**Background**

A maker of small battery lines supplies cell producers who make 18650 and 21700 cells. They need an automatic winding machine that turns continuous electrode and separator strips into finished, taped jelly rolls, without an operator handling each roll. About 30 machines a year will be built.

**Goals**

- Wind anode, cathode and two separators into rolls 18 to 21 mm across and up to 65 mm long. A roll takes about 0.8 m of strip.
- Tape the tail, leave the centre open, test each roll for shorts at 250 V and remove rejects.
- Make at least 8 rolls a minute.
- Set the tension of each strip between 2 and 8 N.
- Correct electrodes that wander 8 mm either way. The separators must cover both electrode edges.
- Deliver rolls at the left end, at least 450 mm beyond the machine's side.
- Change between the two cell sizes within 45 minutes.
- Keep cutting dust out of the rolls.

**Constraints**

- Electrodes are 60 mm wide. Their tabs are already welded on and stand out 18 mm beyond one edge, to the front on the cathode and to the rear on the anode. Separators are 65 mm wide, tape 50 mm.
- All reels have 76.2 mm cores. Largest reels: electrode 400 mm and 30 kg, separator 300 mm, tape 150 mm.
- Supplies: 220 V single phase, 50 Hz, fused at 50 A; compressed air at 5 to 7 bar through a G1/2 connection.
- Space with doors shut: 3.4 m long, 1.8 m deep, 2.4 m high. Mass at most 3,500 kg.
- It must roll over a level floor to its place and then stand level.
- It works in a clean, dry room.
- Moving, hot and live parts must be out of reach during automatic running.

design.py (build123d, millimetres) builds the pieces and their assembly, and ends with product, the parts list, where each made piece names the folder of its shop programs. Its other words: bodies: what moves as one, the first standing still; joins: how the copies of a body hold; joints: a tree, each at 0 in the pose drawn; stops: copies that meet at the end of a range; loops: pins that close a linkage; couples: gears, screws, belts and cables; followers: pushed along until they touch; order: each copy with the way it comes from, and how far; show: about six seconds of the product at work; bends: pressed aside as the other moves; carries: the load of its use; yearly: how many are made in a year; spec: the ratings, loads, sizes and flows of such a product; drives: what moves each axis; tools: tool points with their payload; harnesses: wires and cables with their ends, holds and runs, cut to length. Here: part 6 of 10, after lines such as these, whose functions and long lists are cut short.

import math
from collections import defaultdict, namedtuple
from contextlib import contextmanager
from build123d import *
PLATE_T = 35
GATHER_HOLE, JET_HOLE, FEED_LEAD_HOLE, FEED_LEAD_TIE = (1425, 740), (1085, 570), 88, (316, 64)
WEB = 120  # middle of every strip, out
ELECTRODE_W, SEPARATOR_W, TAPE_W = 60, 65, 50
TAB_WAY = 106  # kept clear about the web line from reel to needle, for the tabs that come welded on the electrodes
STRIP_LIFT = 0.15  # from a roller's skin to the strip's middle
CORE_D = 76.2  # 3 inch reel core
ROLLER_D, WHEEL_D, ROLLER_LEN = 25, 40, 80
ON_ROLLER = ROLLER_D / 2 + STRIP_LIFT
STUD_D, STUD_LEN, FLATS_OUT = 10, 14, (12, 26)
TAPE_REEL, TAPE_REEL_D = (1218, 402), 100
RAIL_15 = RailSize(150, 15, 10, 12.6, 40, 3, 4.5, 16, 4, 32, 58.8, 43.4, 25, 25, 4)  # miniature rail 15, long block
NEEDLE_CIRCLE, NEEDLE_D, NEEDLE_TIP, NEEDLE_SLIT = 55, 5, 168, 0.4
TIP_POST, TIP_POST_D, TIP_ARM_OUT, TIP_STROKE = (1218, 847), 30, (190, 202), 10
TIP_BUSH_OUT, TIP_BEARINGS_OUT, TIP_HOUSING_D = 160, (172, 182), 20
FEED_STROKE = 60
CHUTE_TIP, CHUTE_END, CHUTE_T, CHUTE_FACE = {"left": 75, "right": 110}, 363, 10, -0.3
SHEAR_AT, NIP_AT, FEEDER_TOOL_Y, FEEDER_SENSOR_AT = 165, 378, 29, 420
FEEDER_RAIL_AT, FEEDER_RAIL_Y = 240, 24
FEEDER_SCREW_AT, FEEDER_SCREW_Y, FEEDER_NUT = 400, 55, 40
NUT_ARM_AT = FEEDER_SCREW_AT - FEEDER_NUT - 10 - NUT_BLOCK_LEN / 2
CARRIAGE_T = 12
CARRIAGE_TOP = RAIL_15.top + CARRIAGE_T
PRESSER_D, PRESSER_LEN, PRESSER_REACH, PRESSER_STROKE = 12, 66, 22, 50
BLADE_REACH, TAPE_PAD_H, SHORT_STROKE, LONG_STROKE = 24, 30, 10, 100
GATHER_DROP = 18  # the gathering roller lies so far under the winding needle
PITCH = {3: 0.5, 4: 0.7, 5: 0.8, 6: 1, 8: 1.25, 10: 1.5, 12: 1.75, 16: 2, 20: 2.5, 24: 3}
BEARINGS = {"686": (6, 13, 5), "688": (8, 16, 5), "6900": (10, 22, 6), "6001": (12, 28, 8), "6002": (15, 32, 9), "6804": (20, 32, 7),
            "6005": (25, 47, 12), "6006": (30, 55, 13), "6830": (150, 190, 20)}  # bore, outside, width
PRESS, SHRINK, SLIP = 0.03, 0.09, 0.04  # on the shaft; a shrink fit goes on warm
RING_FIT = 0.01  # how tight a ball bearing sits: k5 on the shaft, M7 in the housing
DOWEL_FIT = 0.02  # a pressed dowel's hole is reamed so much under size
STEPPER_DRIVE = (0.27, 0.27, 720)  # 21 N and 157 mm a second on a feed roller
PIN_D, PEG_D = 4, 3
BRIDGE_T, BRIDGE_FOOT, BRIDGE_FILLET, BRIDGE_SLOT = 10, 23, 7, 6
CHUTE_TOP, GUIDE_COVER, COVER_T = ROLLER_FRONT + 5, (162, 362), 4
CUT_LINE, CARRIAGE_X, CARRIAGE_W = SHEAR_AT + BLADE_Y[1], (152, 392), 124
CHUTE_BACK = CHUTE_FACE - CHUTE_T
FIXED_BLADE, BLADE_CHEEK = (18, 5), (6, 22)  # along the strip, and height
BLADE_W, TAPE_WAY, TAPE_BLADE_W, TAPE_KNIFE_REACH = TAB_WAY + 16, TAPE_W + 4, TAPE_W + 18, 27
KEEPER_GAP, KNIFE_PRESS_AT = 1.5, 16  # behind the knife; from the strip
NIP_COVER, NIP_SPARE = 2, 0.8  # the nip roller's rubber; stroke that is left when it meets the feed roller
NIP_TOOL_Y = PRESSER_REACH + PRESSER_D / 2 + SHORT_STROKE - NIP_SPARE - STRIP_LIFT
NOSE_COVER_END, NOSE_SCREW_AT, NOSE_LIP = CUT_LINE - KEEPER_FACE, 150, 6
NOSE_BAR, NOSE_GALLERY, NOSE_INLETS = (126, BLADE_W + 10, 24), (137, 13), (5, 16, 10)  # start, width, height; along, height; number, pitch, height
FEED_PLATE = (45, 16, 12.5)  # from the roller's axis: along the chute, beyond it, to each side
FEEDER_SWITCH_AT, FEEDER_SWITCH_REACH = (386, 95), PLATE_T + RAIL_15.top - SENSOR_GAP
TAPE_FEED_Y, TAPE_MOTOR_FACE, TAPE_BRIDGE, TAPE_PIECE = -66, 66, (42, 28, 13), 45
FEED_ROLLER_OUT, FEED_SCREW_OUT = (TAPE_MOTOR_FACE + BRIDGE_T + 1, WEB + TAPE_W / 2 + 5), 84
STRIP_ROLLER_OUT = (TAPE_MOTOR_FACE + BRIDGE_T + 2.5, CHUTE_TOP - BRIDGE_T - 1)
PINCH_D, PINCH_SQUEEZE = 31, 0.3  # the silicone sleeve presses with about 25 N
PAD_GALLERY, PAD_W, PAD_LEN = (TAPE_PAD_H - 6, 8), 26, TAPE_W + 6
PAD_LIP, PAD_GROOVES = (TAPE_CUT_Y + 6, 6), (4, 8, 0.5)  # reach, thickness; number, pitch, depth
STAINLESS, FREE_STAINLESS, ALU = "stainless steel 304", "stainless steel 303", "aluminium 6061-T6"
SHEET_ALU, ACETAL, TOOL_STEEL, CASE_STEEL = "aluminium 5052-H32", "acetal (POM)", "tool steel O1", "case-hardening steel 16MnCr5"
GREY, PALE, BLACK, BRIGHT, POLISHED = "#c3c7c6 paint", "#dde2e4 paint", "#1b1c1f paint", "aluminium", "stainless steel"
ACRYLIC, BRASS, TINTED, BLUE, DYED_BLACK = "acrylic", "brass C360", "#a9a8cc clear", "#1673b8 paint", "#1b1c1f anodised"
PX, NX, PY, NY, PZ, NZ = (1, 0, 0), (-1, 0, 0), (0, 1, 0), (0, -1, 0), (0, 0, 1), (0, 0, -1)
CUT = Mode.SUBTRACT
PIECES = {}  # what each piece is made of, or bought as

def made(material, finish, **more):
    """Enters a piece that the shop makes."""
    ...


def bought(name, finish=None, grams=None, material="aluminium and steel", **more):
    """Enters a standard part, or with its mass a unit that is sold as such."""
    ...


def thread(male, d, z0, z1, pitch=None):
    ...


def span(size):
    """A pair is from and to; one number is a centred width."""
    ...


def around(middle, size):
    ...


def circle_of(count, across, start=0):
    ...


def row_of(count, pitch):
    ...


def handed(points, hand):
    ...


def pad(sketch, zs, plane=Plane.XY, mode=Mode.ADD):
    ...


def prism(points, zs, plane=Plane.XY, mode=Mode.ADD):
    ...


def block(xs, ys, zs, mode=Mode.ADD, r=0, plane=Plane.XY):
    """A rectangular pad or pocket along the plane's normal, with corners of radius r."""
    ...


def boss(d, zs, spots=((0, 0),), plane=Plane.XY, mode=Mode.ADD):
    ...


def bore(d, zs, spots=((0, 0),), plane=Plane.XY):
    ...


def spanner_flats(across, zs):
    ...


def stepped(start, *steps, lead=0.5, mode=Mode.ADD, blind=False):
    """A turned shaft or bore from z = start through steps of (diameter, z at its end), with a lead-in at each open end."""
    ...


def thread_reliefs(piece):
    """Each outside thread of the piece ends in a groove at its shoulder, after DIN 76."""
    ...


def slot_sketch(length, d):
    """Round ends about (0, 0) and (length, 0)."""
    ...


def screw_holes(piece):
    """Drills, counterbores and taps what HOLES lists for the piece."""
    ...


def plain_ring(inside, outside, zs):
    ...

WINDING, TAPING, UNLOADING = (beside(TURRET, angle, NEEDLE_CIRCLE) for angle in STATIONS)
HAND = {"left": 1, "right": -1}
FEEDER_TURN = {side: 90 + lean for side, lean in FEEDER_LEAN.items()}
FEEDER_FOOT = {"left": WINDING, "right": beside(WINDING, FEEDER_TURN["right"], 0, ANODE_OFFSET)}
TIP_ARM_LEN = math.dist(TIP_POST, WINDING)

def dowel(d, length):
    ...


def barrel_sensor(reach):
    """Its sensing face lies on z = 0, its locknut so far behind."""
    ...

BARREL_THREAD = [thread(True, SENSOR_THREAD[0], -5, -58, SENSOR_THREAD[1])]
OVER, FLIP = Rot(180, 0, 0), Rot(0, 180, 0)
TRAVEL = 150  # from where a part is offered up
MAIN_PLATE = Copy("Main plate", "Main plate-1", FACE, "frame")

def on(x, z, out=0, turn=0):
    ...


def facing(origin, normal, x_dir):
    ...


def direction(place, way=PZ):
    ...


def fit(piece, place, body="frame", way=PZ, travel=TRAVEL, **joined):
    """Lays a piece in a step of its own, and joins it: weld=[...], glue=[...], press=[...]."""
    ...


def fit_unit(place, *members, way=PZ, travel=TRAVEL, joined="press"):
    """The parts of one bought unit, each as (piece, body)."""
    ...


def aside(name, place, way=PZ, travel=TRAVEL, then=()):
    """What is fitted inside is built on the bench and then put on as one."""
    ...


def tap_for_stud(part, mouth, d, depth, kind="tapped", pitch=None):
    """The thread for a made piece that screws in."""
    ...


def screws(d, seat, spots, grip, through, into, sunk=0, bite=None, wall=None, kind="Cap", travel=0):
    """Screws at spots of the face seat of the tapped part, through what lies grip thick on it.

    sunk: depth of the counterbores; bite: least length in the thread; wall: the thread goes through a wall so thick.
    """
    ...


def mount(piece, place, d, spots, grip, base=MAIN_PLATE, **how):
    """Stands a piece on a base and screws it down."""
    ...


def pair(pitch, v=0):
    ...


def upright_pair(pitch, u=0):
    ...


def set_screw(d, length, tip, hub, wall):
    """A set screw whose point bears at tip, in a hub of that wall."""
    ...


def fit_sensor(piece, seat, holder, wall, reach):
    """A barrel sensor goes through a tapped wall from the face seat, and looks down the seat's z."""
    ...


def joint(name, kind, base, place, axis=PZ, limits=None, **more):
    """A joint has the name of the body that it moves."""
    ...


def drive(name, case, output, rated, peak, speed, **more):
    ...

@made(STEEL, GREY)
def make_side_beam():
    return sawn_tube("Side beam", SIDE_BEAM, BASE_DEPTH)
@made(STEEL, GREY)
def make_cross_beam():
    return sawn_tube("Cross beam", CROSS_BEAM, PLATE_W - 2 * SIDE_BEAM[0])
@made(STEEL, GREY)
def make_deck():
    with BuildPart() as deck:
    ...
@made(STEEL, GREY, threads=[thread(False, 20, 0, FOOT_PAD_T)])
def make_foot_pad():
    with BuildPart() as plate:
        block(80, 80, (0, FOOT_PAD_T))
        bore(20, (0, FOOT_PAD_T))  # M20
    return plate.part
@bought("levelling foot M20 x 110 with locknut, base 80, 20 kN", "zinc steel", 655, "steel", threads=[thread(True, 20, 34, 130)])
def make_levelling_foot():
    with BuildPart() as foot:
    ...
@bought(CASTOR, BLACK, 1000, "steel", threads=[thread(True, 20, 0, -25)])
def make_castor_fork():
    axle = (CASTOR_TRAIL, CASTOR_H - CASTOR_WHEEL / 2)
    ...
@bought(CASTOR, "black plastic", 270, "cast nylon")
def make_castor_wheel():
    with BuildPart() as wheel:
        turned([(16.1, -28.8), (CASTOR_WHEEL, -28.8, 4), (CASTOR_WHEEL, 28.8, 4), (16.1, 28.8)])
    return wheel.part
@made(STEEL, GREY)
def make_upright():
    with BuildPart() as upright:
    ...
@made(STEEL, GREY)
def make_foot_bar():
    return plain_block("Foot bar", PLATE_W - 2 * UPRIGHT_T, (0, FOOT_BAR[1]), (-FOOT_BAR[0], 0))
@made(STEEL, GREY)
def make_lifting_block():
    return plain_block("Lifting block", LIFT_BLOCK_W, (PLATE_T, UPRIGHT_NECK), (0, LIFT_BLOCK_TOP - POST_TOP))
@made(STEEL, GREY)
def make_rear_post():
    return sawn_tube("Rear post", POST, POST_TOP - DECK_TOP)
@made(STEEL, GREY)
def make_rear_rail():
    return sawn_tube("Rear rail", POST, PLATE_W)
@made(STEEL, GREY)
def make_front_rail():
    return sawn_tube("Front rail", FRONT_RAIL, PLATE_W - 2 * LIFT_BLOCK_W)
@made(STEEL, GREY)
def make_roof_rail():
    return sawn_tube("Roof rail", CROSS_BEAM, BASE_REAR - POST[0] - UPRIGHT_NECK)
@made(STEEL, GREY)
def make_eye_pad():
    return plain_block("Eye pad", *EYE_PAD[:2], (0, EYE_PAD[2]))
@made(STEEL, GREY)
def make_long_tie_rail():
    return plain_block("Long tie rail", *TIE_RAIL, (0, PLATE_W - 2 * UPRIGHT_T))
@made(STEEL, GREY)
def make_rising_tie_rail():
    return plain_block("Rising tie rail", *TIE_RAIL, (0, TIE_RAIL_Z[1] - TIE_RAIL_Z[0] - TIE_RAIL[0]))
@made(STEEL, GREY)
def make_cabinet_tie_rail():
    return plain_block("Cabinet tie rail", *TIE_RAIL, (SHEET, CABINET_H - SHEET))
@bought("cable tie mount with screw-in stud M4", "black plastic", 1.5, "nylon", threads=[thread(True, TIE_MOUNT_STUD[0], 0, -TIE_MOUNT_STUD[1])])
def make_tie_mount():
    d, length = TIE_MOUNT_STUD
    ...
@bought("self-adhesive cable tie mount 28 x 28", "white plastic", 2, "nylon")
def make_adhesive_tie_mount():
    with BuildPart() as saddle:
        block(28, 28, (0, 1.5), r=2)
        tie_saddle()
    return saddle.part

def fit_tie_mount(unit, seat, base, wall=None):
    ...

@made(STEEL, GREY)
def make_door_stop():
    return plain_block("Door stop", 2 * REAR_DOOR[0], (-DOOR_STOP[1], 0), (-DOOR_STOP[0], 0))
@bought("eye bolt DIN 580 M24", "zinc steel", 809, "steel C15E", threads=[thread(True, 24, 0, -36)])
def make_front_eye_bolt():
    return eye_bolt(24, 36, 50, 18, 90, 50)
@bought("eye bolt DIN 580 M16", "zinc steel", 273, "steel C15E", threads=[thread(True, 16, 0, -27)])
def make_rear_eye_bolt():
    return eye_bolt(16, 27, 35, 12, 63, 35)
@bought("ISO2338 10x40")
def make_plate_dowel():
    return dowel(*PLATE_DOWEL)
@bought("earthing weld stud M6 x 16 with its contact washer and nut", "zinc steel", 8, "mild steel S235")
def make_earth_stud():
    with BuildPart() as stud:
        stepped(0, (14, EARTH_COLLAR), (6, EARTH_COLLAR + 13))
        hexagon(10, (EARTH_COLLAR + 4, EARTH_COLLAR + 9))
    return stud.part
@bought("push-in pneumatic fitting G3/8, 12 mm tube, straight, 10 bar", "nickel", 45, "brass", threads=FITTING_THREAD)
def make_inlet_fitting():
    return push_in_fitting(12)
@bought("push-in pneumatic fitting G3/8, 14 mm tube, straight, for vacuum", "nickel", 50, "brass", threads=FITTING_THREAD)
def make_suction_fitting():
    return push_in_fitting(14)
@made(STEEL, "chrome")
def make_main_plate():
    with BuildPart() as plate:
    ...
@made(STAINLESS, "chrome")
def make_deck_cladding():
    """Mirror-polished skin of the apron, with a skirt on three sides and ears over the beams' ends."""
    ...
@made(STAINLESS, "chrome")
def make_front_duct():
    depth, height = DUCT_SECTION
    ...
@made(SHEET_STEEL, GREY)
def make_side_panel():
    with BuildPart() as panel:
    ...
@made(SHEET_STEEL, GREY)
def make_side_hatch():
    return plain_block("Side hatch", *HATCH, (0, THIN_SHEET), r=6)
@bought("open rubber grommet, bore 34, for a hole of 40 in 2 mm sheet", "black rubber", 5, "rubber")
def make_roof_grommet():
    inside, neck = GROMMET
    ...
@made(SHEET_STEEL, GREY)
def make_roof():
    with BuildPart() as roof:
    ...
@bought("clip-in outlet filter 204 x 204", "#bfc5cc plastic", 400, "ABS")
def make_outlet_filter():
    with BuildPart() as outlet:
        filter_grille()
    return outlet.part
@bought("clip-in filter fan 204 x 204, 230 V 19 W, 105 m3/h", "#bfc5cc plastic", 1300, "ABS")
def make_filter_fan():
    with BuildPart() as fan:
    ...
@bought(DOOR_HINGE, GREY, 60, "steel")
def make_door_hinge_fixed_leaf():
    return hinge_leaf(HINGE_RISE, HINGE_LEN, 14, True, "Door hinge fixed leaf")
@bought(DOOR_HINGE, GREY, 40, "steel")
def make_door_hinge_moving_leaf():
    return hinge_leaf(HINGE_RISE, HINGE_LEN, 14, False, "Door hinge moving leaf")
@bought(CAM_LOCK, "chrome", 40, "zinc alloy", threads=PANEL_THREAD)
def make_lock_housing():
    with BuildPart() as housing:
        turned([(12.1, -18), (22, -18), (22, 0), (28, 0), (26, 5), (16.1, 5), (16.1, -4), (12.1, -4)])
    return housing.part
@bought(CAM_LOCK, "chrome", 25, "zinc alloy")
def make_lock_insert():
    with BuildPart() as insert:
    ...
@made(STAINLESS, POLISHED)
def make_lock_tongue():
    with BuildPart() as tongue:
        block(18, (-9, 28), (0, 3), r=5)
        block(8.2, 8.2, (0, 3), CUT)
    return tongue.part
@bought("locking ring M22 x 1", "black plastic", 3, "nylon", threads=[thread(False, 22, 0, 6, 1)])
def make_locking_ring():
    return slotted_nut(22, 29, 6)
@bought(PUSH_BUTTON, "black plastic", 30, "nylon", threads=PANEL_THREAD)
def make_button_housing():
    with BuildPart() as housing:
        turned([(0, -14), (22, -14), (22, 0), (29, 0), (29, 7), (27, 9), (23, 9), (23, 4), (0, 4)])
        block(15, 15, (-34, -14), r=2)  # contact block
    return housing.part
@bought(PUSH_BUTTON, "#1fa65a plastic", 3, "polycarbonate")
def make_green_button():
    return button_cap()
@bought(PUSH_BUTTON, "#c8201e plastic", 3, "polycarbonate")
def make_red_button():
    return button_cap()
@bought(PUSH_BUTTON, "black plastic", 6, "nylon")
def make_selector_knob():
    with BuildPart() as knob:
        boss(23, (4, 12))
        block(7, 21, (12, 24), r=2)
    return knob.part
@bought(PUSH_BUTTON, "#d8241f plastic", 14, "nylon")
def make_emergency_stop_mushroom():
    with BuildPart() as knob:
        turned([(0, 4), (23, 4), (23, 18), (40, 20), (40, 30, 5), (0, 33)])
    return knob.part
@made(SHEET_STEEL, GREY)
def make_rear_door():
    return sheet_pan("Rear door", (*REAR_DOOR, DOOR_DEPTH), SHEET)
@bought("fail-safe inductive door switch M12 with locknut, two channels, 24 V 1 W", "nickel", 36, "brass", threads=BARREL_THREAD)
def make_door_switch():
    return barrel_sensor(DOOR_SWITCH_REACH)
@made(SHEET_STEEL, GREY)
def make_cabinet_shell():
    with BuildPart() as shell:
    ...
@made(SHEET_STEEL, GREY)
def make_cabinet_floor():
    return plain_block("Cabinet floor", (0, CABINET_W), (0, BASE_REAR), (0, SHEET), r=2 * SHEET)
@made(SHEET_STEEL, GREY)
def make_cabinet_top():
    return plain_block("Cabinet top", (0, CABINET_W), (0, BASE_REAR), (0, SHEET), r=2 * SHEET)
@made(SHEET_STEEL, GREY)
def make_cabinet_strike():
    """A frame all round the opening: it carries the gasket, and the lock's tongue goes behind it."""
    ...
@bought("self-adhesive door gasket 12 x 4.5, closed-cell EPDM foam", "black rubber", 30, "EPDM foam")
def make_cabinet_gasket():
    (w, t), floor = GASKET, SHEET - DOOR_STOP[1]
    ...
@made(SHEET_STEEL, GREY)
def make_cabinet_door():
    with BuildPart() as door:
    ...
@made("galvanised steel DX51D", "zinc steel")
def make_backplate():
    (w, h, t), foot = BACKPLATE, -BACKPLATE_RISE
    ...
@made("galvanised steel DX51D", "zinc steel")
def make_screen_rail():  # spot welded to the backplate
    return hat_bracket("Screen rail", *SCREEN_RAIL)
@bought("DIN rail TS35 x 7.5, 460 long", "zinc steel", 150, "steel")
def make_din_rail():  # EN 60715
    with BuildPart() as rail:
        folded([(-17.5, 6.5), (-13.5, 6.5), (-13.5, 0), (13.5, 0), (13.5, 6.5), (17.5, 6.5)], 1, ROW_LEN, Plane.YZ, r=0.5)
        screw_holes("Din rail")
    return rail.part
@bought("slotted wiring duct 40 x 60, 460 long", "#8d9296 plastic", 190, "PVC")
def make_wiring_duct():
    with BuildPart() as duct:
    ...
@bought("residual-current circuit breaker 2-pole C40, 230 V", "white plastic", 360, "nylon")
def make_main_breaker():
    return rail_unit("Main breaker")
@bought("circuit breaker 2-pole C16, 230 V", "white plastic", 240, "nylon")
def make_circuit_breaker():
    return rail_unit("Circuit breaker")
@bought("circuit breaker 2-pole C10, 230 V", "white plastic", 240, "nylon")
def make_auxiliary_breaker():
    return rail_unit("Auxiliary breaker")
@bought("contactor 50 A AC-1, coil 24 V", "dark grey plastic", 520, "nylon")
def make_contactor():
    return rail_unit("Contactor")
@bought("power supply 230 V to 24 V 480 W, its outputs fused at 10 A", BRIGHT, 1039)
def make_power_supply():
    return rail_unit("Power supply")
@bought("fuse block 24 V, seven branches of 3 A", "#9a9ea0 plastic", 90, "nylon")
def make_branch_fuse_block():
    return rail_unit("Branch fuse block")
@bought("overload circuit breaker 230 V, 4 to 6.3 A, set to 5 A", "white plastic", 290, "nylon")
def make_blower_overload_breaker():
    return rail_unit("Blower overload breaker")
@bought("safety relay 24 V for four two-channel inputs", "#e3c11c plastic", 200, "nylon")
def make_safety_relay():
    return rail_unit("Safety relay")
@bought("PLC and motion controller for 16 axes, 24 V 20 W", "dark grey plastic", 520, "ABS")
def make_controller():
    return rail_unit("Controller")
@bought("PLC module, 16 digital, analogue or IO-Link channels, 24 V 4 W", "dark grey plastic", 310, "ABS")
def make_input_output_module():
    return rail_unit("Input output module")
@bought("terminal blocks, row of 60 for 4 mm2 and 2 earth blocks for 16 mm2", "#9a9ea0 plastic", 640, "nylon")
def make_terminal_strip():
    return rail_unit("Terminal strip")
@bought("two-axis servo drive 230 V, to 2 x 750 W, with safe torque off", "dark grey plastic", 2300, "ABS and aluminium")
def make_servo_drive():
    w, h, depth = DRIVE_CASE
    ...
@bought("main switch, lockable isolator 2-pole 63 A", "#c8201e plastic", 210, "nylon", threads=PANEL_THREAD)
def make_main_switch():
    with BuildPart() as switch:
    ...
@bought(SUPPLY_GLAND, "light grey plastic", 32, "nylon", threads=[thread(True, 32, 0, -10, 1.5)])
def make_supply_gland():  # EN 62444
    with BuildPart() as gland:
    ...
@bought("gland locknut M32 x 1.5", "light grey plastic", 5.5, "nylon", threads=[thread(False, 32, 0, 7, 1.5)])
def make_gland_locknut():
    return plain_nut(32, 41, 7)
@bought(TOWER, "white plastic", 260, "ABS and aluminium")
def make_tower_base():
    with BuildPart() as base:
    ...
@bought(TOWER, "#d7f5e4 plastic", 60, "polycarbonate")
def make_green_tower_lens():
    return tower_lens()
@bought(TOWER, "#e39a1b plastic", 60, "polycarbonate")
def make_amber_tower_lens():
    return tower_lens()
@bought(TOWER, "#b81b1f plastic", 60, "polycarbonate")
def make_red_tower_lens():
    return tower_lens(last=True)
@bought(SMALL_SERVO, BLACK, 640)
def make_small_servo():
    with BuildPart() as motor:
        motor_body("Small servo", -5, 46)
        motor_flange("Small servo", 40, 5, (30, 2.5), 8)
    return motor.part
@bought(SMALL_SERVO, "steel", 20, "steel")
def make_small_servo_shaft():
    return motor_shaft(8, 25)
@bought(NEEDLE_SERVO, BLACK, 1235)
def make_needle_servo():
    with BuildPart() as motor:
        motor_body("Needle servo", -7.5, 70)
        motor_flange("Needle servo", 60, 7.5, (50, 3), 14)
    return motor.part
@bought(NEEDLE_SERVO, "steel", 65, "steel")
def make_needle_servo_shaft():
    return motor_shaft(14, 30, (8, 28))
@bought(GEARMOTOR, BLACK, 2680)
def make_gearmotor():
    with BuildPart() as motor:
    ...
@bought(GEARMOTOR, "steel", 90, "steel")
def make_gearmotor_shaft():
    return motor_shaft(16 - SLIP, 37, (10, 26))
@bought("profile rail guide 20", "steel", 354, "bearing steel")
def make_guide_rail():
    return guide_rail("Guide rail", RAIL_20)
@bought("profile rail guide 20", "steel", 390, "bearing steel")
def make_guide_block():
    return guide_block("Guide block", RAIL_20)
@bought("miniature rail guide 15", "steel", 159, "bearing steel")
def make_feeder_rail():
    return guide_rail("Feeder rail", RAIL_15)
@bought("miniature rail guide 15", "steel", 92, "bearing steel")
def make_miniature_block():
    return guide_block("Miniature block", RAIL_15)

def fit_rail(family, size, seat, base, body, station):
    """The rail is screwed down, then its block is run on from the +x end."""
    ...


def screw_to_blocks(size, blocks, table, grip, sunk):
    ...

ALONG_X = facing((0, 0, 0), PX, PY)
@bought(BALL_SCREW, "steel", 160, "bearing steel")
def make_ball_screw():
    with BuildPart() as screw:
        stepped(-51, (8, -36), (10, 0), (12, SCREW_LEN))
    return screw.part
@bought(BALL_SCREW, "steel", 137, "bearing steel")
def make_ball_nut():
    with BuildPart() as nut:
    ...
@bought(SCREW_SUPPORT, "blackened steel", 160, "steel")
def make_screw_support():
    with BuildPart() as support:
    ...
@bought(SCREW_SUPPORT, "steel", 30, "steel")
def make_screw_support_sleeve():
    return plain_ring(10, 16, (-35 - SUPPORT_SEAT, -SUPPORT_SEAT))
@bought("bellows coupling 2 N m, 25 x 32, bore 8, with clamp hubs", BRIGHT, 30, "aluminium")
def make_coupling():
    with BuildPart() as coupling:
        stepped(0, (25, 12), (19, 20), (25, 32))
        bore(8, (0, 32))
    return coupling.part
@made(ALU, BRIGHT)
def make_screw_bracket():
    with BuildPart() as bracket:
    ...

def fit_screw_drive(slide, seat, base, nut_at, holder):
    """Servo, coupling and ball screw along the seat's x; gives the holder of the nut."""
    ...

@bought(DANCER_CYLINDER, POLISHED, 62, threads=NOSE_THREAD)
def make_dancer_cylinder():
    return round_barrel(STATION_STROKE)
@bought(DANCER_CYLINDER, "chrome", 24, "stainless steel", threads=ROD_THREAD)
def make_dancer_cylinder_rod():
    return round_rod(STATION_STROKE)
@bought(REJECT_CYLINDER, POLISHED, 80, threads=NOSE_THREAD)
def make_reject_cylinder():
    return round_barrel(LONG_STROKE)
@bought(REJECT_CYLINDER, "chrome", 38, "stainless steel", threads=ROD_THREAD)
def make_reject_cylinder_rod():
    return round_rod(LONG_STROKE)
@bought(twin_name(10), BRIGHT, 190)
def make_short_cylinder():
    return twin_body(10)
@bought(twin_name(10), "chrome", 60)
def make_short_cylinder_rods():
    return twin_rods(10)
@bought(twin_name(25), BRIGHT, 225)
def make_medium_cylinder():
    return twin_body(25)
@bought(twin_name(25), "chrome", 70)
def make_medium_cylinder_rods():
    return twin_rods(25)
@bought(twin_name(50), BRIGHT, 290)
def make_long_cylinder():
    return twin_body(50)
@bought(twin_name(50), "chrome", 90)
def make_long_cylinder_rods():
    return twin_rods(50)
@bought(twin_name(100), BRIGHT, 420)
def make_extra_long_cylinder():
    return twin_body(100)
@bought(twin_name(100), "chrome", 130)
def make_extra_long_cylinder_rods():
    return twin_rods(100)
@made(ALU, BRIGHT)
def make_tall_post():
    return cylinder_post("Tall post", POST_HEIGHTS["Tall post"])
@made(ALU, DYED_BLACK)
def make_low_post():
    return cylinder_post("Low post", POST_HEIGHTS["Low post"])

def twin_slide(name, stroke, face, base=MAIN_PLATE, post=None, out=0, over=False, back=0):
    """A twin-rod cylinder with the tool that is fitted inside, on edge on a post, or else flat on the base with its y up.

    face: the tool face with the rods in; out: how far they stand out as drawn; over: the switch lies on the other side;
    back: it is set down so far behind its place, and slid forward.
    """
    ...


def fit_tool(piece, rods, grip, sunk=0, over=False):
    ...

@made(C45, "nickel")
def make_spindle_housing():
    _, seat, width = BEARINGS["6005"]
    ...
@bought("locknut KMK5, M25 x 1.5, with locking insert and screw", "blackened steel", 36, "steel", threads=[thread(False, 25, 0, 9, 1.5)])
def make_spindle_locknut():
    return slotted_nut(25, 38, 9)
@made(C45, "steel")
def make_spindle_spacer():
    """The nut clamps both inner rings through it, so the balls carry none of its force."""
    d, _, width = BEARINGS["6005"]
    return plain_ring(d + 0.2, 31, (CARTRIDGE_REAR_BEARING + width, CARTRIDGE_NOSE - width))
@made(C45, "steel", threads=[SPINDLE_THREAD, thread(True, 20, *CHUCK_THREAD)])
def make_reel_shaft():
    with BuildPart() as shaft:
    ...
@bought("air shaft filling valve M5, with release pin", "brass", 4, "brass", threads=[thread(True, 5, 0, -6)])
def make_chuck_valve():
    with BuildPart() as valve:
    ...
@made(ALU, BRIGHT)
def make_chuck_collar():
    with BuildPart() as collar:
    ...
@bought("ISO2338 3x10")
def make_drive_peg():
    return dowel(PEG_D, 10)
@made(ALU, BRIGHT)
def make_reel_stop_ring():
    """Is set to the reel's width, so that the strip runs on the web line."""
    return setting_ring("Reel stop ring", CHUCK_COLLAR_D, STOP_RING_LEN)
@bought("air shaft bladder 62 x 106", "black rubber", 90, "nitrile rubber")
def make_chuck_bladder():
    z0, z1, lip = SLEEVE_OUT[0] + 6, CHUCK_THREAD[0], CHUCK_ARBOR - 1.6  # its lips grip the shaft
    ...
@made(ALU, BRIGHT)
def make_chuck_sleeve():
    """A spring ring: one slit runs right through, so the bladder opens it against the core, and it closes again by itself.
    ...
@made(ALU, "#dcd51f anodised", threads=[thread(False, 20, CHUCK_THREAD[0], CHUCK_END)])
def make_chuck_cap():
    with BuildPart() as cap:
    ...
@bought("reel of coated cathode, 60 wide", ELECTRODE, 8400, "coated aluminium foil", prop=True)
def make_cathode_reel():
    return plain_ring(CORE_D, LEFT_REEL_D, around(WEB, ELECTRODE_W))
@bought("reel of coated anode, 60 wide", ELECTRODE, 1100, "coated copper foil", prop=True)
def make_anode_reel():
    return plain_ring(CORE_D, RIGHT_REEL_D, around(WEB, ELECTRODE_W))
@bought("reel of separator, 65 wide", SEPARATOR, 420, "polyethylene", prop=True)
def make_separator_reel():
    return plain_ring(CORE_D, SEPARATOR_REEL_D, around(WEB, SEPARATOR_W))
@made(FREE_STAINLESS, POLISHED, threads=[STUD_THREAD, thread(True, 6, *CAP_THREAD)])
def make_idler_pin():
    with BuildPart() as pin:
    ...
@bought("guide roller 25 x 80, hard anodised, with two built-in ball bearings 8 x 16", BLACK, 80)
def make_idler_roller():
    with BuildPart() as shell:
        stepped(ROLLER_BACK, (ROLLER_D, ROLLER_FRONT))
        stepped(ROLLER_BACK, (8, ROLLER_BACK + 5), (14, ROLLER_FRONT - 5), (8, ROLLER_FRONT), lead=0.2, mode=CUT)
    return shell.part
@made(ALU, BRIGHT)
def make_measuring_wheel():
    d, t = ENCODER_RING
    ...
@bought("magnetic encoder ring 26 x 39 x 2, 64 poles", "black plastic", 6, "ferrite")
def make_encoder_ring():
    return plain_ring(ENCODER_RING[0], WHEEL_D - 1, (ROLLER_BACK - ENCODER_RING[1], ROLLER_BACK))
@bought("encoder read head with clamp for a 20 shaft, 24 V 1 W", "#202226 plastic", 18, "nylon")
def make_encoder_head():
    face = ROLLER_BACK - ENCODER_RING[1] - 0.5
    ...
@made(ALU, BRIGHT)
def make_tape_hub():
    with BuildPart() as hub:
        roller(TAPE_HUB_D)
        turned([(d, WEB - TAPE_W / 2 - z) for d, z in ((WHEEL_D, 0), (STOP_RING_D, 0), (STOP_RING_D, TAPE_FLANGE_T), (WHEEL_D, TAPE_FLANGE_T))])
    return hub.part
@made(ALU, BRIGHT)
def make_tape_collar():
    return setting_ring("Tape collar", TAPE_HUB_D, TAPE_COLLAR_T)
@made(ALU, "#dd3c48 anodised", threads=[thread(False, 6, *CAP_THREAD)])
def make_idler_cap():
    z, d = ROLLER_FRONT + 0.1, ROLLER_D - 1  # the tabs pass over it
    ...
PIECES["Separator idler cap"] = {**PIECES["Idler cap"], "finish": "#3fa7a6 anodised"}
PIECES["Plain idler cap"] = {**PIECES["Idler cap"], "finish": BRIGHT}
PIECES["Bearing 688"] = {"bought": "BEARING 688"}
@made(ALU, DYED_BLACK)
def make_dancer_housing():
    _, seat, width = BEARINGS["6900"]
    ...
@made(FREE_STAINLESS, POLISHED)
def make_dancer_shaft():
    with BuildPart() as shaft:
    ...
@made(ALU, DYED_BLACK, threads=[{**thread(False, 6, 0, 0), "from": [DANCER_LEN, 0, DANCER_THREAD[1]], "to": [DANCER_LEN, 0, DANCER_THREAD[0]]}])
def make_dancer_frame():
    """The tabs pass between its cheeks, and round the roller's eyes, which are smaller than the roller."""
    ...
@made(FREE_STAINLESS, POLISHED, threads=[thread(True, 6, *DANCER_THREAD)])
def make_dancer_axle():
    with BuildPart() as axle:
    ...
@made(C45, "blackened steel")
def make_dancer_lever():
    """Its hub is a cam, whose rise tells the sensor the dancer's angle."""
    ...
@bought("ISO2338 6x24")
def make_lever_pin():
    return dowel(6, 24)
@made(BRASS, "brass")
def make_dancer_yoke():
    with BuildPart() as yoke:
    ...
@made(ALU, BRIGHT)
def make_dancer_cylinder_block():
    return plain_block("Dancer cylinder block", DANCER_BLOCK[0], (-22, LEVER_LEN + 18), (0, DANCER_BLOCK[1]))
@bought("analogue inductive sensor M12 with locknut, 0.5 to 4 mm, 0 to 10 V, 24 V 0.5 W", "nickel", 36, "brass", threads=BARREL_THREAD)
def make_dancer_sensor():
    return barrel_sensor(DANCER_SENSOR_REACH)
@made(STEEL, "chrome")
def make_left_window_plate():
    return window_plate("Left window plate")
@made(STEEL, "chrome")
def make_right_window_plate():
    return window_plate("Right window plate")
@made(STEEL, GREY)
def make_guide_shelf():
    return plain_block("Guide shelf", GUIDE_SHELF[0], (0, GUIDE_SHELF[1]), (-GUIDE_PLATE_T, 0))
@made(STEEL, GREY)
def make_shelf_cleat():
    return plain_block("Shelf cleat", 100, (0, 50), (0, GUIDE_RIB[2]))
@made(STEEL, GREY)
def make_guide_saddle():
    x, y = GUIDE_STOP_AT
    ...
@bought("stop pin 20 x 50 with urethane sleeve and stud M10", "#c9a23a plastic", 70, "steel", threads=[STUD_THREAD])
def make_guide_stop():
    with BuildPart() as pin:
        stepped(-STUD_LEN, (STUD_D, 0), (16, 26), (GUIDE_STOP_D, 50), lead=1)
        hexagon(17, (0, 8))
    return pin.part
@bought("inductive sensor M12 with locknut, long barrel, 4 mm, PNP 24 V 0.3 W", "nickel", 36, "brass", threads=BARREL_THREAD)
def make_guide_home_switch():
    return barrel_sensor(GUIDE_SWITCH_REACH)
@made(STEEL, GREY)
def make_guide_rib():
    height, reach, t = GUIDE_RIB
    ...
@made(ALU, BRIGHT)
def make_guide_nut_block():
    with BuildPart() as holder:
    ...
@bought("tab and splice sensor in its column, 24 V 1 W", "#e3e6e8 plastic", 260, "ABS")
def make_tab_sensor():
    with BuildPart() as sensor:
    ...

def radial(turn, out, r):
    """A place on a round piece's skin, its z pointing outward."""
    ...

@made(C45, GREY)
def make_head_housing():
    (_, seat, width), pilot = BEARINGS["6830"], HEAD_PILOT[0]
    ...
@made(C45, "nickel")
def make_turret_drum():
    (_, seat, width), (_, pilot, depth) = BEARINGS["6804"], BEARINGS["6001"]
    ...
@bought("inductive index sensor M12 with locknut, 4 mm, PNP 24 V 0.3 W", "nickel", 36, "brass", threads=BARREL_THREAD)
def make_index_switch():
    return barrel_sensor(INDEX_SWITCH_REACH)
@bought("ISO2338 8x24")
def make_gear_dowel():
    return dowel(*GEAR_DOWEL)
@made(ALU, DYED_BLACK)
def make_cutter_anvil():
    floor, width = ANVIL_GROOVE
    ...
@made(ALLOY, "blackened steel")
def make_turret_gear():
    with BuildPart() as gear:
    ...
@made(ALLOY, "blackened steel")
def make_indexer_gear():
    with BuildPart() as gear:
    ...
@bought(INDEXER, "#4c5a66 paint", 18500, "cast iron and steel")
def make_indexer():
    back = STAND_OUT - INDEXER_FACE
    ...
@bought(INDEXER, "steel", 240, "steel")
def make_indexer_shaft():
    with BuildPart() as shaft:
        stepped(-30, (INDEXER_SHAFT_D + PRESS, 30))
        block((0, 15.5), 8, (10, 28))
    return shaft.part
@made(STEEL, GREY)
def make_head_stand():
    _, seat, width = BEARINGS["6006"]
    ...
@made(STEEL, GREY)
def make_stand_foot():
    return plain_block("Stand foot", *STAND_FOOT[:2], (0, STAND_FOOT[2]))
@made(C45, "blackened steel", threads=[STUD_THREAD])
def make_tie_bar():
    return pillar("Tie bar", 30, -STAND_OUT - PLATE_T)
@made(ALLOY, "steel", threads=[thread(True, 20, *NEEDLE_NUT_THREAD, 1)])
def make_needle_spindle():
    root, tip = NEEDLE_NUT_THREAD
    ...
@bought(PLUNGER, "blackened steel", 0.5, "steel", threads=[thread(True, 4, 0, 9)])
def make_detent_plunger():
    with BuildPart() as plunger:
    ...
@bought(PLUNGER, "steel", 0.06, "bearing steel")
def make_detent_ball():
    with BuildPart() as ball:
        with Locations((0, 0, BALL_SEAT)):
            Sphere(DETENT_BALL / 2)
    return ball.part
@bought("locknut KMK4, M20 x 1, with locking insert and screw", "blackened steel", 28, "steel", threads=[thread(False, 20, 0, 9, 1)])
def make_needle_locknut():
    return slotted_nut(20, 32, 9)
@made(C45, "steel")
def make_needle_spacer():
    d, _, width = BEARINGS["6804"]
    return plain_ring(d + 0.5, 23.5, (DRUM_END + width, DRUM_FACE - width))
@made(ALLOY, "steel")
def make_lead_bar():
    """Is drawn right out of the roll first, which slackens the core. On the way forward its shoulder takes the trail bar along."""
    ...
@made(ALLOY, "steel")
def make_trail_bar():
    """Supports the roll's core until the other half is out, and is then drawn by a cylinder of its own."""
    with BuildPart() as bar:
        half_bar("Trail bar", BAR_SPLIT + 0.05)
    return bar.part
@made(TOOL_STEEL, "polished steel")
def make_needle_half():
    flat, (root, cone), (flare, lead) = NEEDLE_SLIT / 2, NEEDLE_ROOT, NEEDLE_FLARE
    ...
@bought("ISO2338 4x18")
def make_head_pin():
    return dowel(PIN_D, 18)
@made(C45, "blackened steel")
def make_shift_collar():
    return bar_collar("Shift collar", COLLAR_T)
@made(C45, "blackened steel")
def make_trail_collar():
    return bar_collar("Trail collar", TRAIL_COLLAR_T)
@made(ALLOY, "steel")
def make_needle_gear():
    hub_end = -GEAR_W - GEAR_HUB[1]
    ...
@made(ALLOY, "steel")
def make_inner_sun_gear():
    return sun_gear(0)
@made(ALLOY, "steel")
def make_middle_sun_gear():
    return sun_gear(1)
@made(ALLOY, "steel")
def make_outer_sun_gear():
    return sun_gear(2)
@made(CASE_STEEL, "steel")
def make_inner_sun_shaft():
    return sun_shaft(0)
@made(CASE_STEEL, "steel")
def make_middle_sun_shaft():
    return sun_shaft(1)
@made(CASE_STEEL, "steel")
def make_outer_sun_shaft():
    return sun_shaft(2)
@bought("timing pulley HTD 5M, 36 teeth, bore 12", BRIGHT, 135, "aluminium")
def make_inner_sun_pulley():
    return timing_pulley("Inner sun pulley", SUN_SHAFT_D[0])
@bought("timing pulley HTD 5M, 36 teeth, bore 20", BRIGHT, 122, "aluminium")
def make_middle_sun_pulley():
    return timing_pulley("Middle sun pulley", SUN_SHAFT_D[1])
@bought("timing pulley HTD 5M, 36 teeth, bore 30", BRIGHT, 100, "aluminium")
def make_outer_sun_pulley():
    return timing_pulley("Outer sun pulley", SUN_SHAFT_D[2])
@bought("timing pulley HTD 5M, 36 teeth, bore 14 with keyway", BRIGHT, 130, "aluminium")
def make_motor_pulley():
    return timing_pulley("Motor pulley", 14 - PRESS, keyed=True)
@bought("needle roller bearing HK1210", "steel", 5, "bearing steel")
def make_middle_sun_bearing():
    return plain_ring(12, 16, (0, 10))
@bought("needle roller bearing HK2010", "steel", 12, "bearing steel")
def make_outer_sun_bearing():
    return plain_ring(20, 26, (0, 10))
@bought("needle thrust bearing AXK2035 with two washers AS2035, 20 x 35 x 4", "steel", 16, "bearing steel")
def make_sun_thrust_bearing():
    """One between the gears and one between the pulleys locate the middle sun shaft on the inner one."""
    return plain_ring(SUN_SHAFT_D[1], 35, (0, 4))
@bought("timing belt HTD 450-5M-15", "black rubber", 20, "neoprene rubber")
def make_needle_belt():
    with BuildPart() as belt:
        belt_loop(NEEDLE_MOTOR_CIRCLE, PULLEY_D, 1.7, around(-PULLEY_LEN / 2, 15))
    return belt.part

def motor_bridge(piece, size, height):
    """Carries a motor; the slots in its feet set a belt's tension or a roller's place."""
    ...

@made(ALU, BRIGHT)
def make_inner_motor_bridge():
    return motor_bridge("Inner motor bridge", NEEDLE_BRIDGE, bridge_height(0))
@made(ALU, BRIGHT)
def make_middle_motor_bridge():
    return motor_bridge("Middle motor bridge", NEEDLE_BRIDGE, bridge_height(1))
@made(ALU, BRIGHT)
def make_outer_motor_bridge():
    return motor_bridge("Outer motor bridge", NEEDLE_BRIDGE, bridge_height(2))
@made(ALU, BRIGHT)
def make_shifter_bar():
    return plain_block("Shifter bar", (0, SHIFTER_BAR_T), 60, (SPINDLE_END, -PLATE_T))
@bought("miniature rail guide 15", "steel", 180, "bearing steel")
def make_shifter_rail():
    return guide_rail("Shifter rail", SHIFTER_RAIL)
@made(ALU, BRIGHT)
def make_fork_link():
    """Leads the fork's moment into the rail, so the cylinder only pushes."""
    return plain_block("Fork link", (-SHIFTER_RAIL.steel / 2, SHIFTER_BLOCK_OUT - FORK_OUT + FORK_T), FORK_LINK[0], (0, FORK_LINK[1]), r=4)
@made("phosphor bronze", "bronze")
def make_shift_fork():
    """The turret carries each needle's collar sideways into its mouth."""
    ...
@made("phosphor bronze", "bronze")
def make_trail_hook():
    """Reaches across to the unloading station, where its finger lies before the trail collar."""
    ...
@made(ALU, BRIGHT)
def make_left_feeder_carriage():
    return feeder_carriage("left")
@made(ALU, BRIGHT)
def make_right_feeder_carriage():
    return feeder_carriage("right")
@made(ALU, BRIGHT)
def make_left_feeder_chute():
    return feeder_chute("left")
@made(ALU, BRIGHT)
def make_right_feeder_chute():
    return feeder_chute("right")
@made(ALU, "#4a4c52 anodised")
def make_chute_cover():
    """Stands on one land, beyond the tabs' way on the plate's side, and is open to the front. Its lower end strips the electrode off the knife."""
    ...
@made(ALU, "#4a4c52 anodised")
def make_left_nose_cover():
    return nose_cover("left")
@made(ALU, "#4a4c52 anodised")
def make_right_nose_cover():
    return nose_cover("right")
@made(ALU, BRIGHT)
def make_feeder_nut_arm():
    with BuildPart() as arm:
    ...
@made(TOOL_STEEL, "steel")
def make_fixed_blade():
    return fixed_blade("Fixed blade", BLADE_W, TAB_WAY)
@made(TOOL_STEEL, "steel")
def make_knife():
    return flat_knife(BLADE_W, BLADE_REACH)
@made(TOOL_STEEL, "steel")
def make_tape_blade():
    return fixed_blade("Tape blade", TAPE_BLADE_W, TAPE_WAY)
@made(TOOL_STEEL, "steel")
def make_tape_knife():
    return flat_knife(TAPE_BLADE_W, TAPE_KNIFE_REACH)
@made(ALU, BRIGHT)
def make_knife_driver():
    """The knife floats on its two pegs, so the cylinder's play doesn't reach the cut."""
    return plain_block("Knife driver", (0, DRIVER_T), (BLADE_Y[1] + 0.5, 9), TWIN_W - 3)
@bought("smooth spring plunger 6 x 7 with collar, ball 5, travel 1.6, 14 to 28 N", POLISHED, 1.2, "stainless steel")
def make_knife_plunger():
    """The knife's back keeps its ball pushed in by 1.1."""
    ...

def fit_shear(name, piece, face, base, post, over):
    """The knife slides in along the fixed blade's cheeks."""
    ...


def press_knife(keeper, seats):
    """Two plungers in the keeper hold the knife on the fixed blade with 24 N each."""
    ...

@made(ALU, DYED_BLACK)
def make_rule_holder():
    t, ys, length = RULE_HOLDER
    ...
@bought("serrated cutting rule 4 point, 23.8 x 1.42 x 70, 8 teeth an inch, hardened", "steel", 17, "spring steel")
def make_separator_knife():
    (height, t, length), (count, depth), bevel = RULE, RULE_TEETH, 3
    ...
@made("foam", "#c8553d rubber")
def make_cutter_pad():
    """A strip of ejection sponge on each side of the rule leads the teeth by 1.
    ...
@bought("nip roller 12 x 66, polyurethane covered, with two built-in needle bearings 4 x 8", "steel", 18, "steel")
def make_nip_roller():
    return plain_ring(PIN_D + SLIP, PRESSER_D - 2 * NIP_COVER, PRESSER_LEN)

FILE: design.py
@bought(PIECES["Nip roller"]["bought"], "#d9a441 rubber", 5, "polyurethane rubber")
def make_nip_roller_cover():
    return plain_ring(PRESSER_D - 2 * NIP_COVER, PRESSER_D, PRESSER_LEN - 2)


@made(ALU, BRIGHT)
def make_feed_roller_plate():
    """Carries one bearing of the feed roller, on the chute's back."""
    (tail, nose, half), seat, shoulder = FEED_PLATE, ON_ROLLER + CHUTE_BACK, CHUTE_END - NIP_AT
    with BuildPart() as plate:
        prism([(-tail, -half), (nose, -half, 4), (nose, half, 4), (shoulder + 4, half, 3), (shoulder + 4, seat, 3.5), (-tail, seat)], BRIDGE_T)
        bore(BEARINGS["686"][1] - RING_FIT, BRIDGE_T)
        screw_holes("Feed roller plate")
    return plate.part


@made(FREE_STAINLESS, POLISHED)
def make_electrode_feed_roller():
    (back, front), d = STRIP_ROLLER_OUT, BEARINGS["686"][0]
    with BuildPart() as feed:
        stepped(back, (ROLLER_D, front), (d + 2, front + 1), (d - RING_FIT, CHUTE_TOP - 3))
        stepped(back, (d, back + 14), mode=CUT, blind=True)
        screw_holes("Electrode feed roller")
    return feed.part


PIECES["Bearing 686"] = {"bought": "BEARING 686"}


@bought("inductive home switch M12 with locknut, for all metals, 4 mm, PNP 24 V 0.3 W", "nickel", 36, "brass", threads=BARREL_THREAD)
def make_feeder_home_switch():
    return barrel_sensor(FEEDER_SWITCH_REACH)


def feeder_line(side):
    return on(*FEEDER_FOOT[side], 0, FEEDER_TURN[side])


def fit_feed_roller(side, chute):
    name, hand = f"{side} feed roller", HAND[side]
    axis, plates = chute.place * Pos(NIP_AT, -hand * ON_ROLLER), []

    def fit_plate(out, bearing_out, way):
        with aside(f"{name} plate {len(plates) + 1}", axis):
            plates.append(fit("Feed roller plate", axis * Pos(0, 0, out + BRIDGE_T / 2) * Rot(90 - 90 * hand, 0, 0), chute.body))
            fit("Bearing 686", axis * Pos(0, 0, bearing_out), chute.body, way, 20, press=plates[-1:])

    with aside(name, axis, PX):
        fit_plate(TAPE_MOTOR_FACE, TAPE_MOTOR_FACE + BRIDGE_T - BEARINGS["686"][2], PZ)
        motor, shaft = fit_unit(axis * Pos(0, 0, TAPE_MOTOR_FACE), ("Feed motor", chute.body), ("Feed motor shaft", name), way=NZ)
        screws(3, motor.place, circle_of(2, 22, 45 * hand), BRIDGE_T, plates[0], motor, kind="Button")
        feed = fit("Electrode feed roller", axis, name)
        set_screw(4, 8, axis * radial(0, FEED_SCREW_OUT, 2.5), feed, ROLLER_D / 2 - 2.5)
        fit_plate(CHUTE_TOP - BRIDGE_T, CHUTE_TOP - BRIDGE_T, NZ)
    for plate in plates:
        seat = plate.place * facing((0, ON_ROLLER + CHUTE_BACK, 0), NY, PX)
        screws(4, seat, pair((6 - FEED_PLATE[0], 22 - FEED_PLATE[0])), FEED_PLATE[2] + ON_ROLLER + CHUTE_BACK, plate, chute, wall=CHUTE_T)
    joint(name, "hinge", chute.body, axis)
    drive(name, motor, shaft, *STEPPER_DRIVE)


def fit_feeder(side):
    """The nip roller holds the electrode on the feed roller while it is sheared, and until its new end is wound in.

    The carriage brings the chute's tip to the separators; the feed roller then pushes the end on by FEED_PUSH, to the needle.
    """
    name, hand, title = f"{side} feeder", HAND[side], side.capitalize()
    line = feeder_line(side)
    arm = fit_screw_drive(name, line * Pos(FEEDER_SCREW_AT, hand * FEEDER_SCREW_Y, -PLATE_T) * FLIP, MAIN_PLATE, FEEDER_NUT, "Feeder nut arm")
    fit_sensor("Feeder home switch", line * Pos(*handed([FEEDER_SWITCH_AT], hand)[0], -PLATE_T) * OVER, MAIN_PLATE, PLATE_T, FEEDER_SWITCH_REACH)
    runner = fit_rail("Feeder", RAIL_15, line * Pos(FEEDER_RAIL_AT, hand * FEEDER_RAIL_Y), MAIN_PLATE, name, FEED_STROKE / 2)
    with aside(f"{name} carriage", line):
        chute = fit(f"{title} feeder chute", line, name)
        face = line * facing((0, hand * CHUTE_FACE, WEB), (0, hand, 0), PX)
        blade = fit("Fixed blade", face * Pos(CUT_LINE, 0, -FIXED_BLADE[1]), name)
        screws(4, blade.place * OVER, [(11, y) for y in row_of(3, 45)], CHUTE_T - FIXED_BLADE[1], chute, blade, bite=3, wall=FIXED_BLADE[1], kind="Button")
        mount("Chute cover", face * Pos(sum(GUIDE_COVER) / 2, 0) * Rot(0, 0, 90 - 90 * hand), 4, [(x, TAB_WAY / 2 + 6) for x in row_of(3, 65)], COVER_T, chute,
              wall=CHUTE_T, kind="Button")
        fit_feed_roller(side, chute)
        fit_tie_mount(f"{side} feed motor", line * facing((FEED_LEAD_TIE[0], hand * CHUTE_BACK, FEED_LEAD_TIE[1]), (0, -hand, 0), PZ), chute, CHUTE_T)
        carriage = fit(f"{title} feeder carriage", line, name, NZ)
        screws(5, line * Pos(0, hand * (CHUTE_FACE - CHUTE_T / 2), CARRIAGE_TOP) * OVER, pair((CARRIAGE_X[0] + 30, CHUTE_END - 15)),
               CARRIAGE_T, carriage, chute, bite=10)
    screw_to_blocks(RAIL_15, [runner], carriage, CARRIAGE_T, 3.5)
    screws(5, line * Pos(NUT_ARM_AT, hand * FEEDER_SCREW_Y, RAIL_15.top), pair(16), CARRIAGE_T, carriage, arm, sunk=5.5)
    shear, nip = (line * Pos(along, hand * across, WEB) * Rot(0, 0, -90 * hand) for along, across in ((SHEAR_AT, FEEDER_TOOL_Y), (NIP_AT, NIP_TOOL_Y)))
    fit_shear(f"{side} shear", "Knife", shear, carriage, "Low post", hand < 0)
    with aside(f"{side} nose", face, NX, 5, [direction(line, (0, 0, TRAVEL))]):
        nose = fit(f"{title} nose cover", face, name)
        press_knife(nose, [face * Pos(NOSE_COVER_END, y, KNIFE_PRESS_AT) * ALONG_X for y in span(TAB_WAY)])
    screws(4, face, upright_pair(BLADE_W, NOSE_SCREW_AT), NOSE_BAR[2], nose, chute, wall=CHUTE_T)
    with twin_slide(f"{side} nip", SHORT_STROKE, nip, carriage, "Low post", over=hand > 0) as rods:
        fit_yoke(rods, "Nip roller", "Nip roller cover")
    joint(name, "slide", "frame", runner.place, NX, (0, FEED_STROKE))


@made(ALU, BRIGHT)
def make_presser_yoke():
    with BuildPart() as yoke:
        prism([(0, -9), (8, -9), (PRESSER_REACH + 4.5, -4.5, 3), (PRESSER_REACH + 4.5, 4.5, 3), (8, 9), (0, 9)], 80)
        block((8, 40), PRESSER_LEN + 0.2, 20, CUT, 3, Plane.XZ)
        bore(PIN_D - DOWEL_FIT, 80, [(PRESSER_REACH, 0)])
        screw_holes("Presser yoke")
    return yoke.part


@made(ACETAL, "white plastic")
def make_presser_roller():
    return plain_ring(PIN_D + 0.1, PRESSER_D, PRESSER_LEN)


@bought("ISO2338 4x80")
def make_presser_axle():
    return dowel(PIN_D, 80)


@made(ALU, DYED_BLACK)
def make_tape_pad():
    """Its lip reaches back to the knife, and its grooves spread the vacuum under the whole piece of tape."""
    (reach, t), (count, pitch, depth), top, half = PAD_LIP, PAD_GROOVES, TAPE_PAD_H, PAD_W / 2
    with BuildPart() as shoe:
        prism([(0, -half, 2), (top - t, -half), (top - t, reach), (top - 1.5, reach), (top, reach + 3), (top, half, 2), (0, half, 2)], PAD_LEN)
        for z in row_of(count, pitch):
            pad(Pos(reach + 6, z) * slot_sketch(PAD_GALLERY[1] - reach - 6, 2.5), (top - depth, top), Plane.YZ, CUT)
        bore(5 - PITCH[5], (-14, PAD_LEN / 2), [PAD_GALLERY])  # vacuum gallery
        bore(1.5, (PAD_GALLERY[0], top), [(PAD_GALLERY[1], z) for z in row_of(count, pitch)], Plane.YZ)
        screw_holes("Tape pad")
    return shoe.part


STEPPER = "stepper motor 28 with planetary gearbox 5:1 and driver, 24 V 6 W, 0.27 N m"


@bought(STEPPER, BLACK, 210)
def make_feed_motor():
    """Turns the feed rollers of both electrodes and of the tape."""
    with BuildPart() as motor:
        block(28, 28, (-63, -31), r=3)
        boss(28, (-31, 0))
        boss(TAPE_BRIDGE[2] - SLIP, (0, 2))
        bore(6.1, (-20.1, 2))
        screw_holes("Feed motor")
    return motor.part


@bought(STEPPER, "steel", 9, "steel")
def make_feed_motor_shaft():
    with BuildPart() as shaft:
        stepped(-20, (6 - SLIP, 25))
        block((2.5, 3), 6, (10, 25), CUT)
    return shaft.part


@made(ALU, DYED_BLACK)
def make_tape_motor_bridge():
    return motor_bridge("Tape motor bridge", TAPE_BRIDGE, TAPE_MOTOR_FACE + BRIDGE_T)


@made(ALU, BRIGHT)
def make_tape_feed_roller():  # knurled
    back, front = FEED_ROLLER_OUT
    with BuildPart() as feed:
        stepped(back, (ROLLER_D, front))
        stepped(back, (6, back + 16), mode=CUT, blind=True)
        screw_holes("Tape feed roller")
    return feed.part


def pillar(piece, d, height):
    with BuildPart() as post:
        stepped(-STUD_LEN, (STUD_D, 0), (d, height))
        spanner_flats(d - 3, FLATS_OUT)
        thread_reliefs(piece)
        screw_holes(piece)
    return post.part


def fit_pillar(piece, seat):
    tap_for_stud(MAIN_PLATE, seat, STUD_D, STUD_LEN + 3)
    return fit(piece, seat, travel=30)


@made(FREE_STAINLESS, POLISHED)
def make_tip_post():
    """Two screws at each end: their play lets the arm be lined up with the bush on the needle."""
    with BuildPart() as post:
        stepped(0, (TIP_POST_D, TIP_ARM_OUT[0]))
        screw_holes("Tip post")
    return post.part


@made(ALU, BRIGHT)
def make_tip_arm():
    with BuildPart() as arm:
        block((-16, TIP_ARM_LEN + 16), 32, TIP_ARM_OUT, r=5)
        bore(TIP_HOUSING_D + 1, TIP_ARM_OUT, [(TIP_ARM_LEN, 0)])
        pad(Pos(36, 0) * slot_sketch(TIP_ARM_LEN - 72, 14), TIP_ARM_OUT, mode=CUT)
        screw_holes("Tip arm")
    return arm.part


TIP_CYLINDER, TIP_ROD_END = "compact air cylinder 16 x 10 with position switch", -4.5 - TIP_STROKE


@bought(TIP_CYLINDER, BRIGHT, 81)
def make_tip_cylinder():
    with BuildPart() as body:
        block(29, 29, (0, 45), r=3)
        stepped(0, (8.1, 11.9), (16, 20.1 + TIP_STROKE), lead=0.2, mode=CUT)
        screw_holes("Tip cylinder")
    return body.part


@bought(TIP_CYLINDER, "chrome", 16, "stainless steel", threads=[thread(False, 4, TIP_ROD_END, TIP_ROD_END + 10)])
def make_tip_cylinder_rod():
    with BuildPart() as rod:
        stepped(TIP_ROD_END, (8, 12), (15.9, 20))
        bore(4, (TIP_ROD_END, TIP_ROD_END + 10))
    return rod.part


@made(FREE_STAINLESS, POLISHED, threads=[thread(True, 4, TIP_ROD_END, TIP_ROD_END + 8)])
def make_tip_housing():
    (mouth, floor), seat = (out - TIP_ARM_OUT[1] for out in TIP_BEARINGS_OUT), BEARINGS["688"][1]
    with BuildPart() as housing:
        stepped(mouth, (TIP_HOUSING_D, TIP_ROD_END), (4, TIP_ROD_END + 8))
        stepped(mouth, (seat - RING_FIT, floor), (seat - 2, floor + 1), lead=0.3, mode=CUT, blind=True)
        thread_reliefs("Tip housing")
    return housing.part


@made("stainless steel 420", POLISHED)
def make_tip_bush():
    """A hardened cup that turns with the needle, in two sealed ball bearings."""
    (back, front), d = TIP_BEARINGS_OUT, BEARINGS["688"][0]
    with BuildPart() as bush:
        stepped(TIP_BUSH_OUT, (d + 2, back), (d + RING_FIT / 2, front))
        stepped(TIP_BUSH_OUT, (NEEDLE_D + 0.1, NEEDLE_TIP + 1), lead=1, mode=CUT, blind=True)
    return bush.part


def fit_yoke(rods, *roller):
    name, yoke, axis = f"{rods.body} roller", fit_tool("Presser yoke", rods, 8), rods.place * Pos(PRESSER_REACH, 0)
    fit_unit(axis, *[(piece, name) for piece in roller], way=PX, joined="glue")
    fit("Presser axle", axis * Pos(0, 0, -40), rods.body, press=[yoke])
    joint(name, "hinge", rods.body, axis)


def fit_presser(name, at, turn, gap, stroke=PRESSER_STROKE):
    """At the end of its stroke the roller's skin would lie gap short of the place at."""
    face = on(*at, WEB, turn) * Pos(-gap - PRESSER_D / 2 - PRESSER_REACH - stroke, 0)
    with twin_slide(name, stroke, face, post="Tall post") as rods:
        fit_yoke(rods, "Presser roller")


def fit_gatherer():
    """Hands the separators over after an index.

    Its roller pushes both back until they hang plumb from the merging idler, across the fresh needle's axis. The needle advances
    astride them and takes two turns, which the full roll pays back. The winding presser clamps these turns; then the knife cuts.
    """
    fit_presser("gatherer", (WINDING[0], WINDING[1] - GATHER_DROP), 180, STRIP_LIFT, LONG_STROKE)


TAPE = "#cfe9dc plastic"


@bought("reel of termination tape, 50 wide", TAPE, 170, "polypropylene", prop=True)
def make_tape_reel():
    return plain_ring(CORE_D, TAPE_REEL_D, around(WEB, TAPE_W))


@bought("silicone sleeve 25 x 31 x 56, non-stick, 40 Shore A", "#c8553d rubber", 17, "silicone")
def make_pinch_sleeve():
    return plain_ring(ROLLER_D, PINCH_D, around(WEB, PAD_LEN))
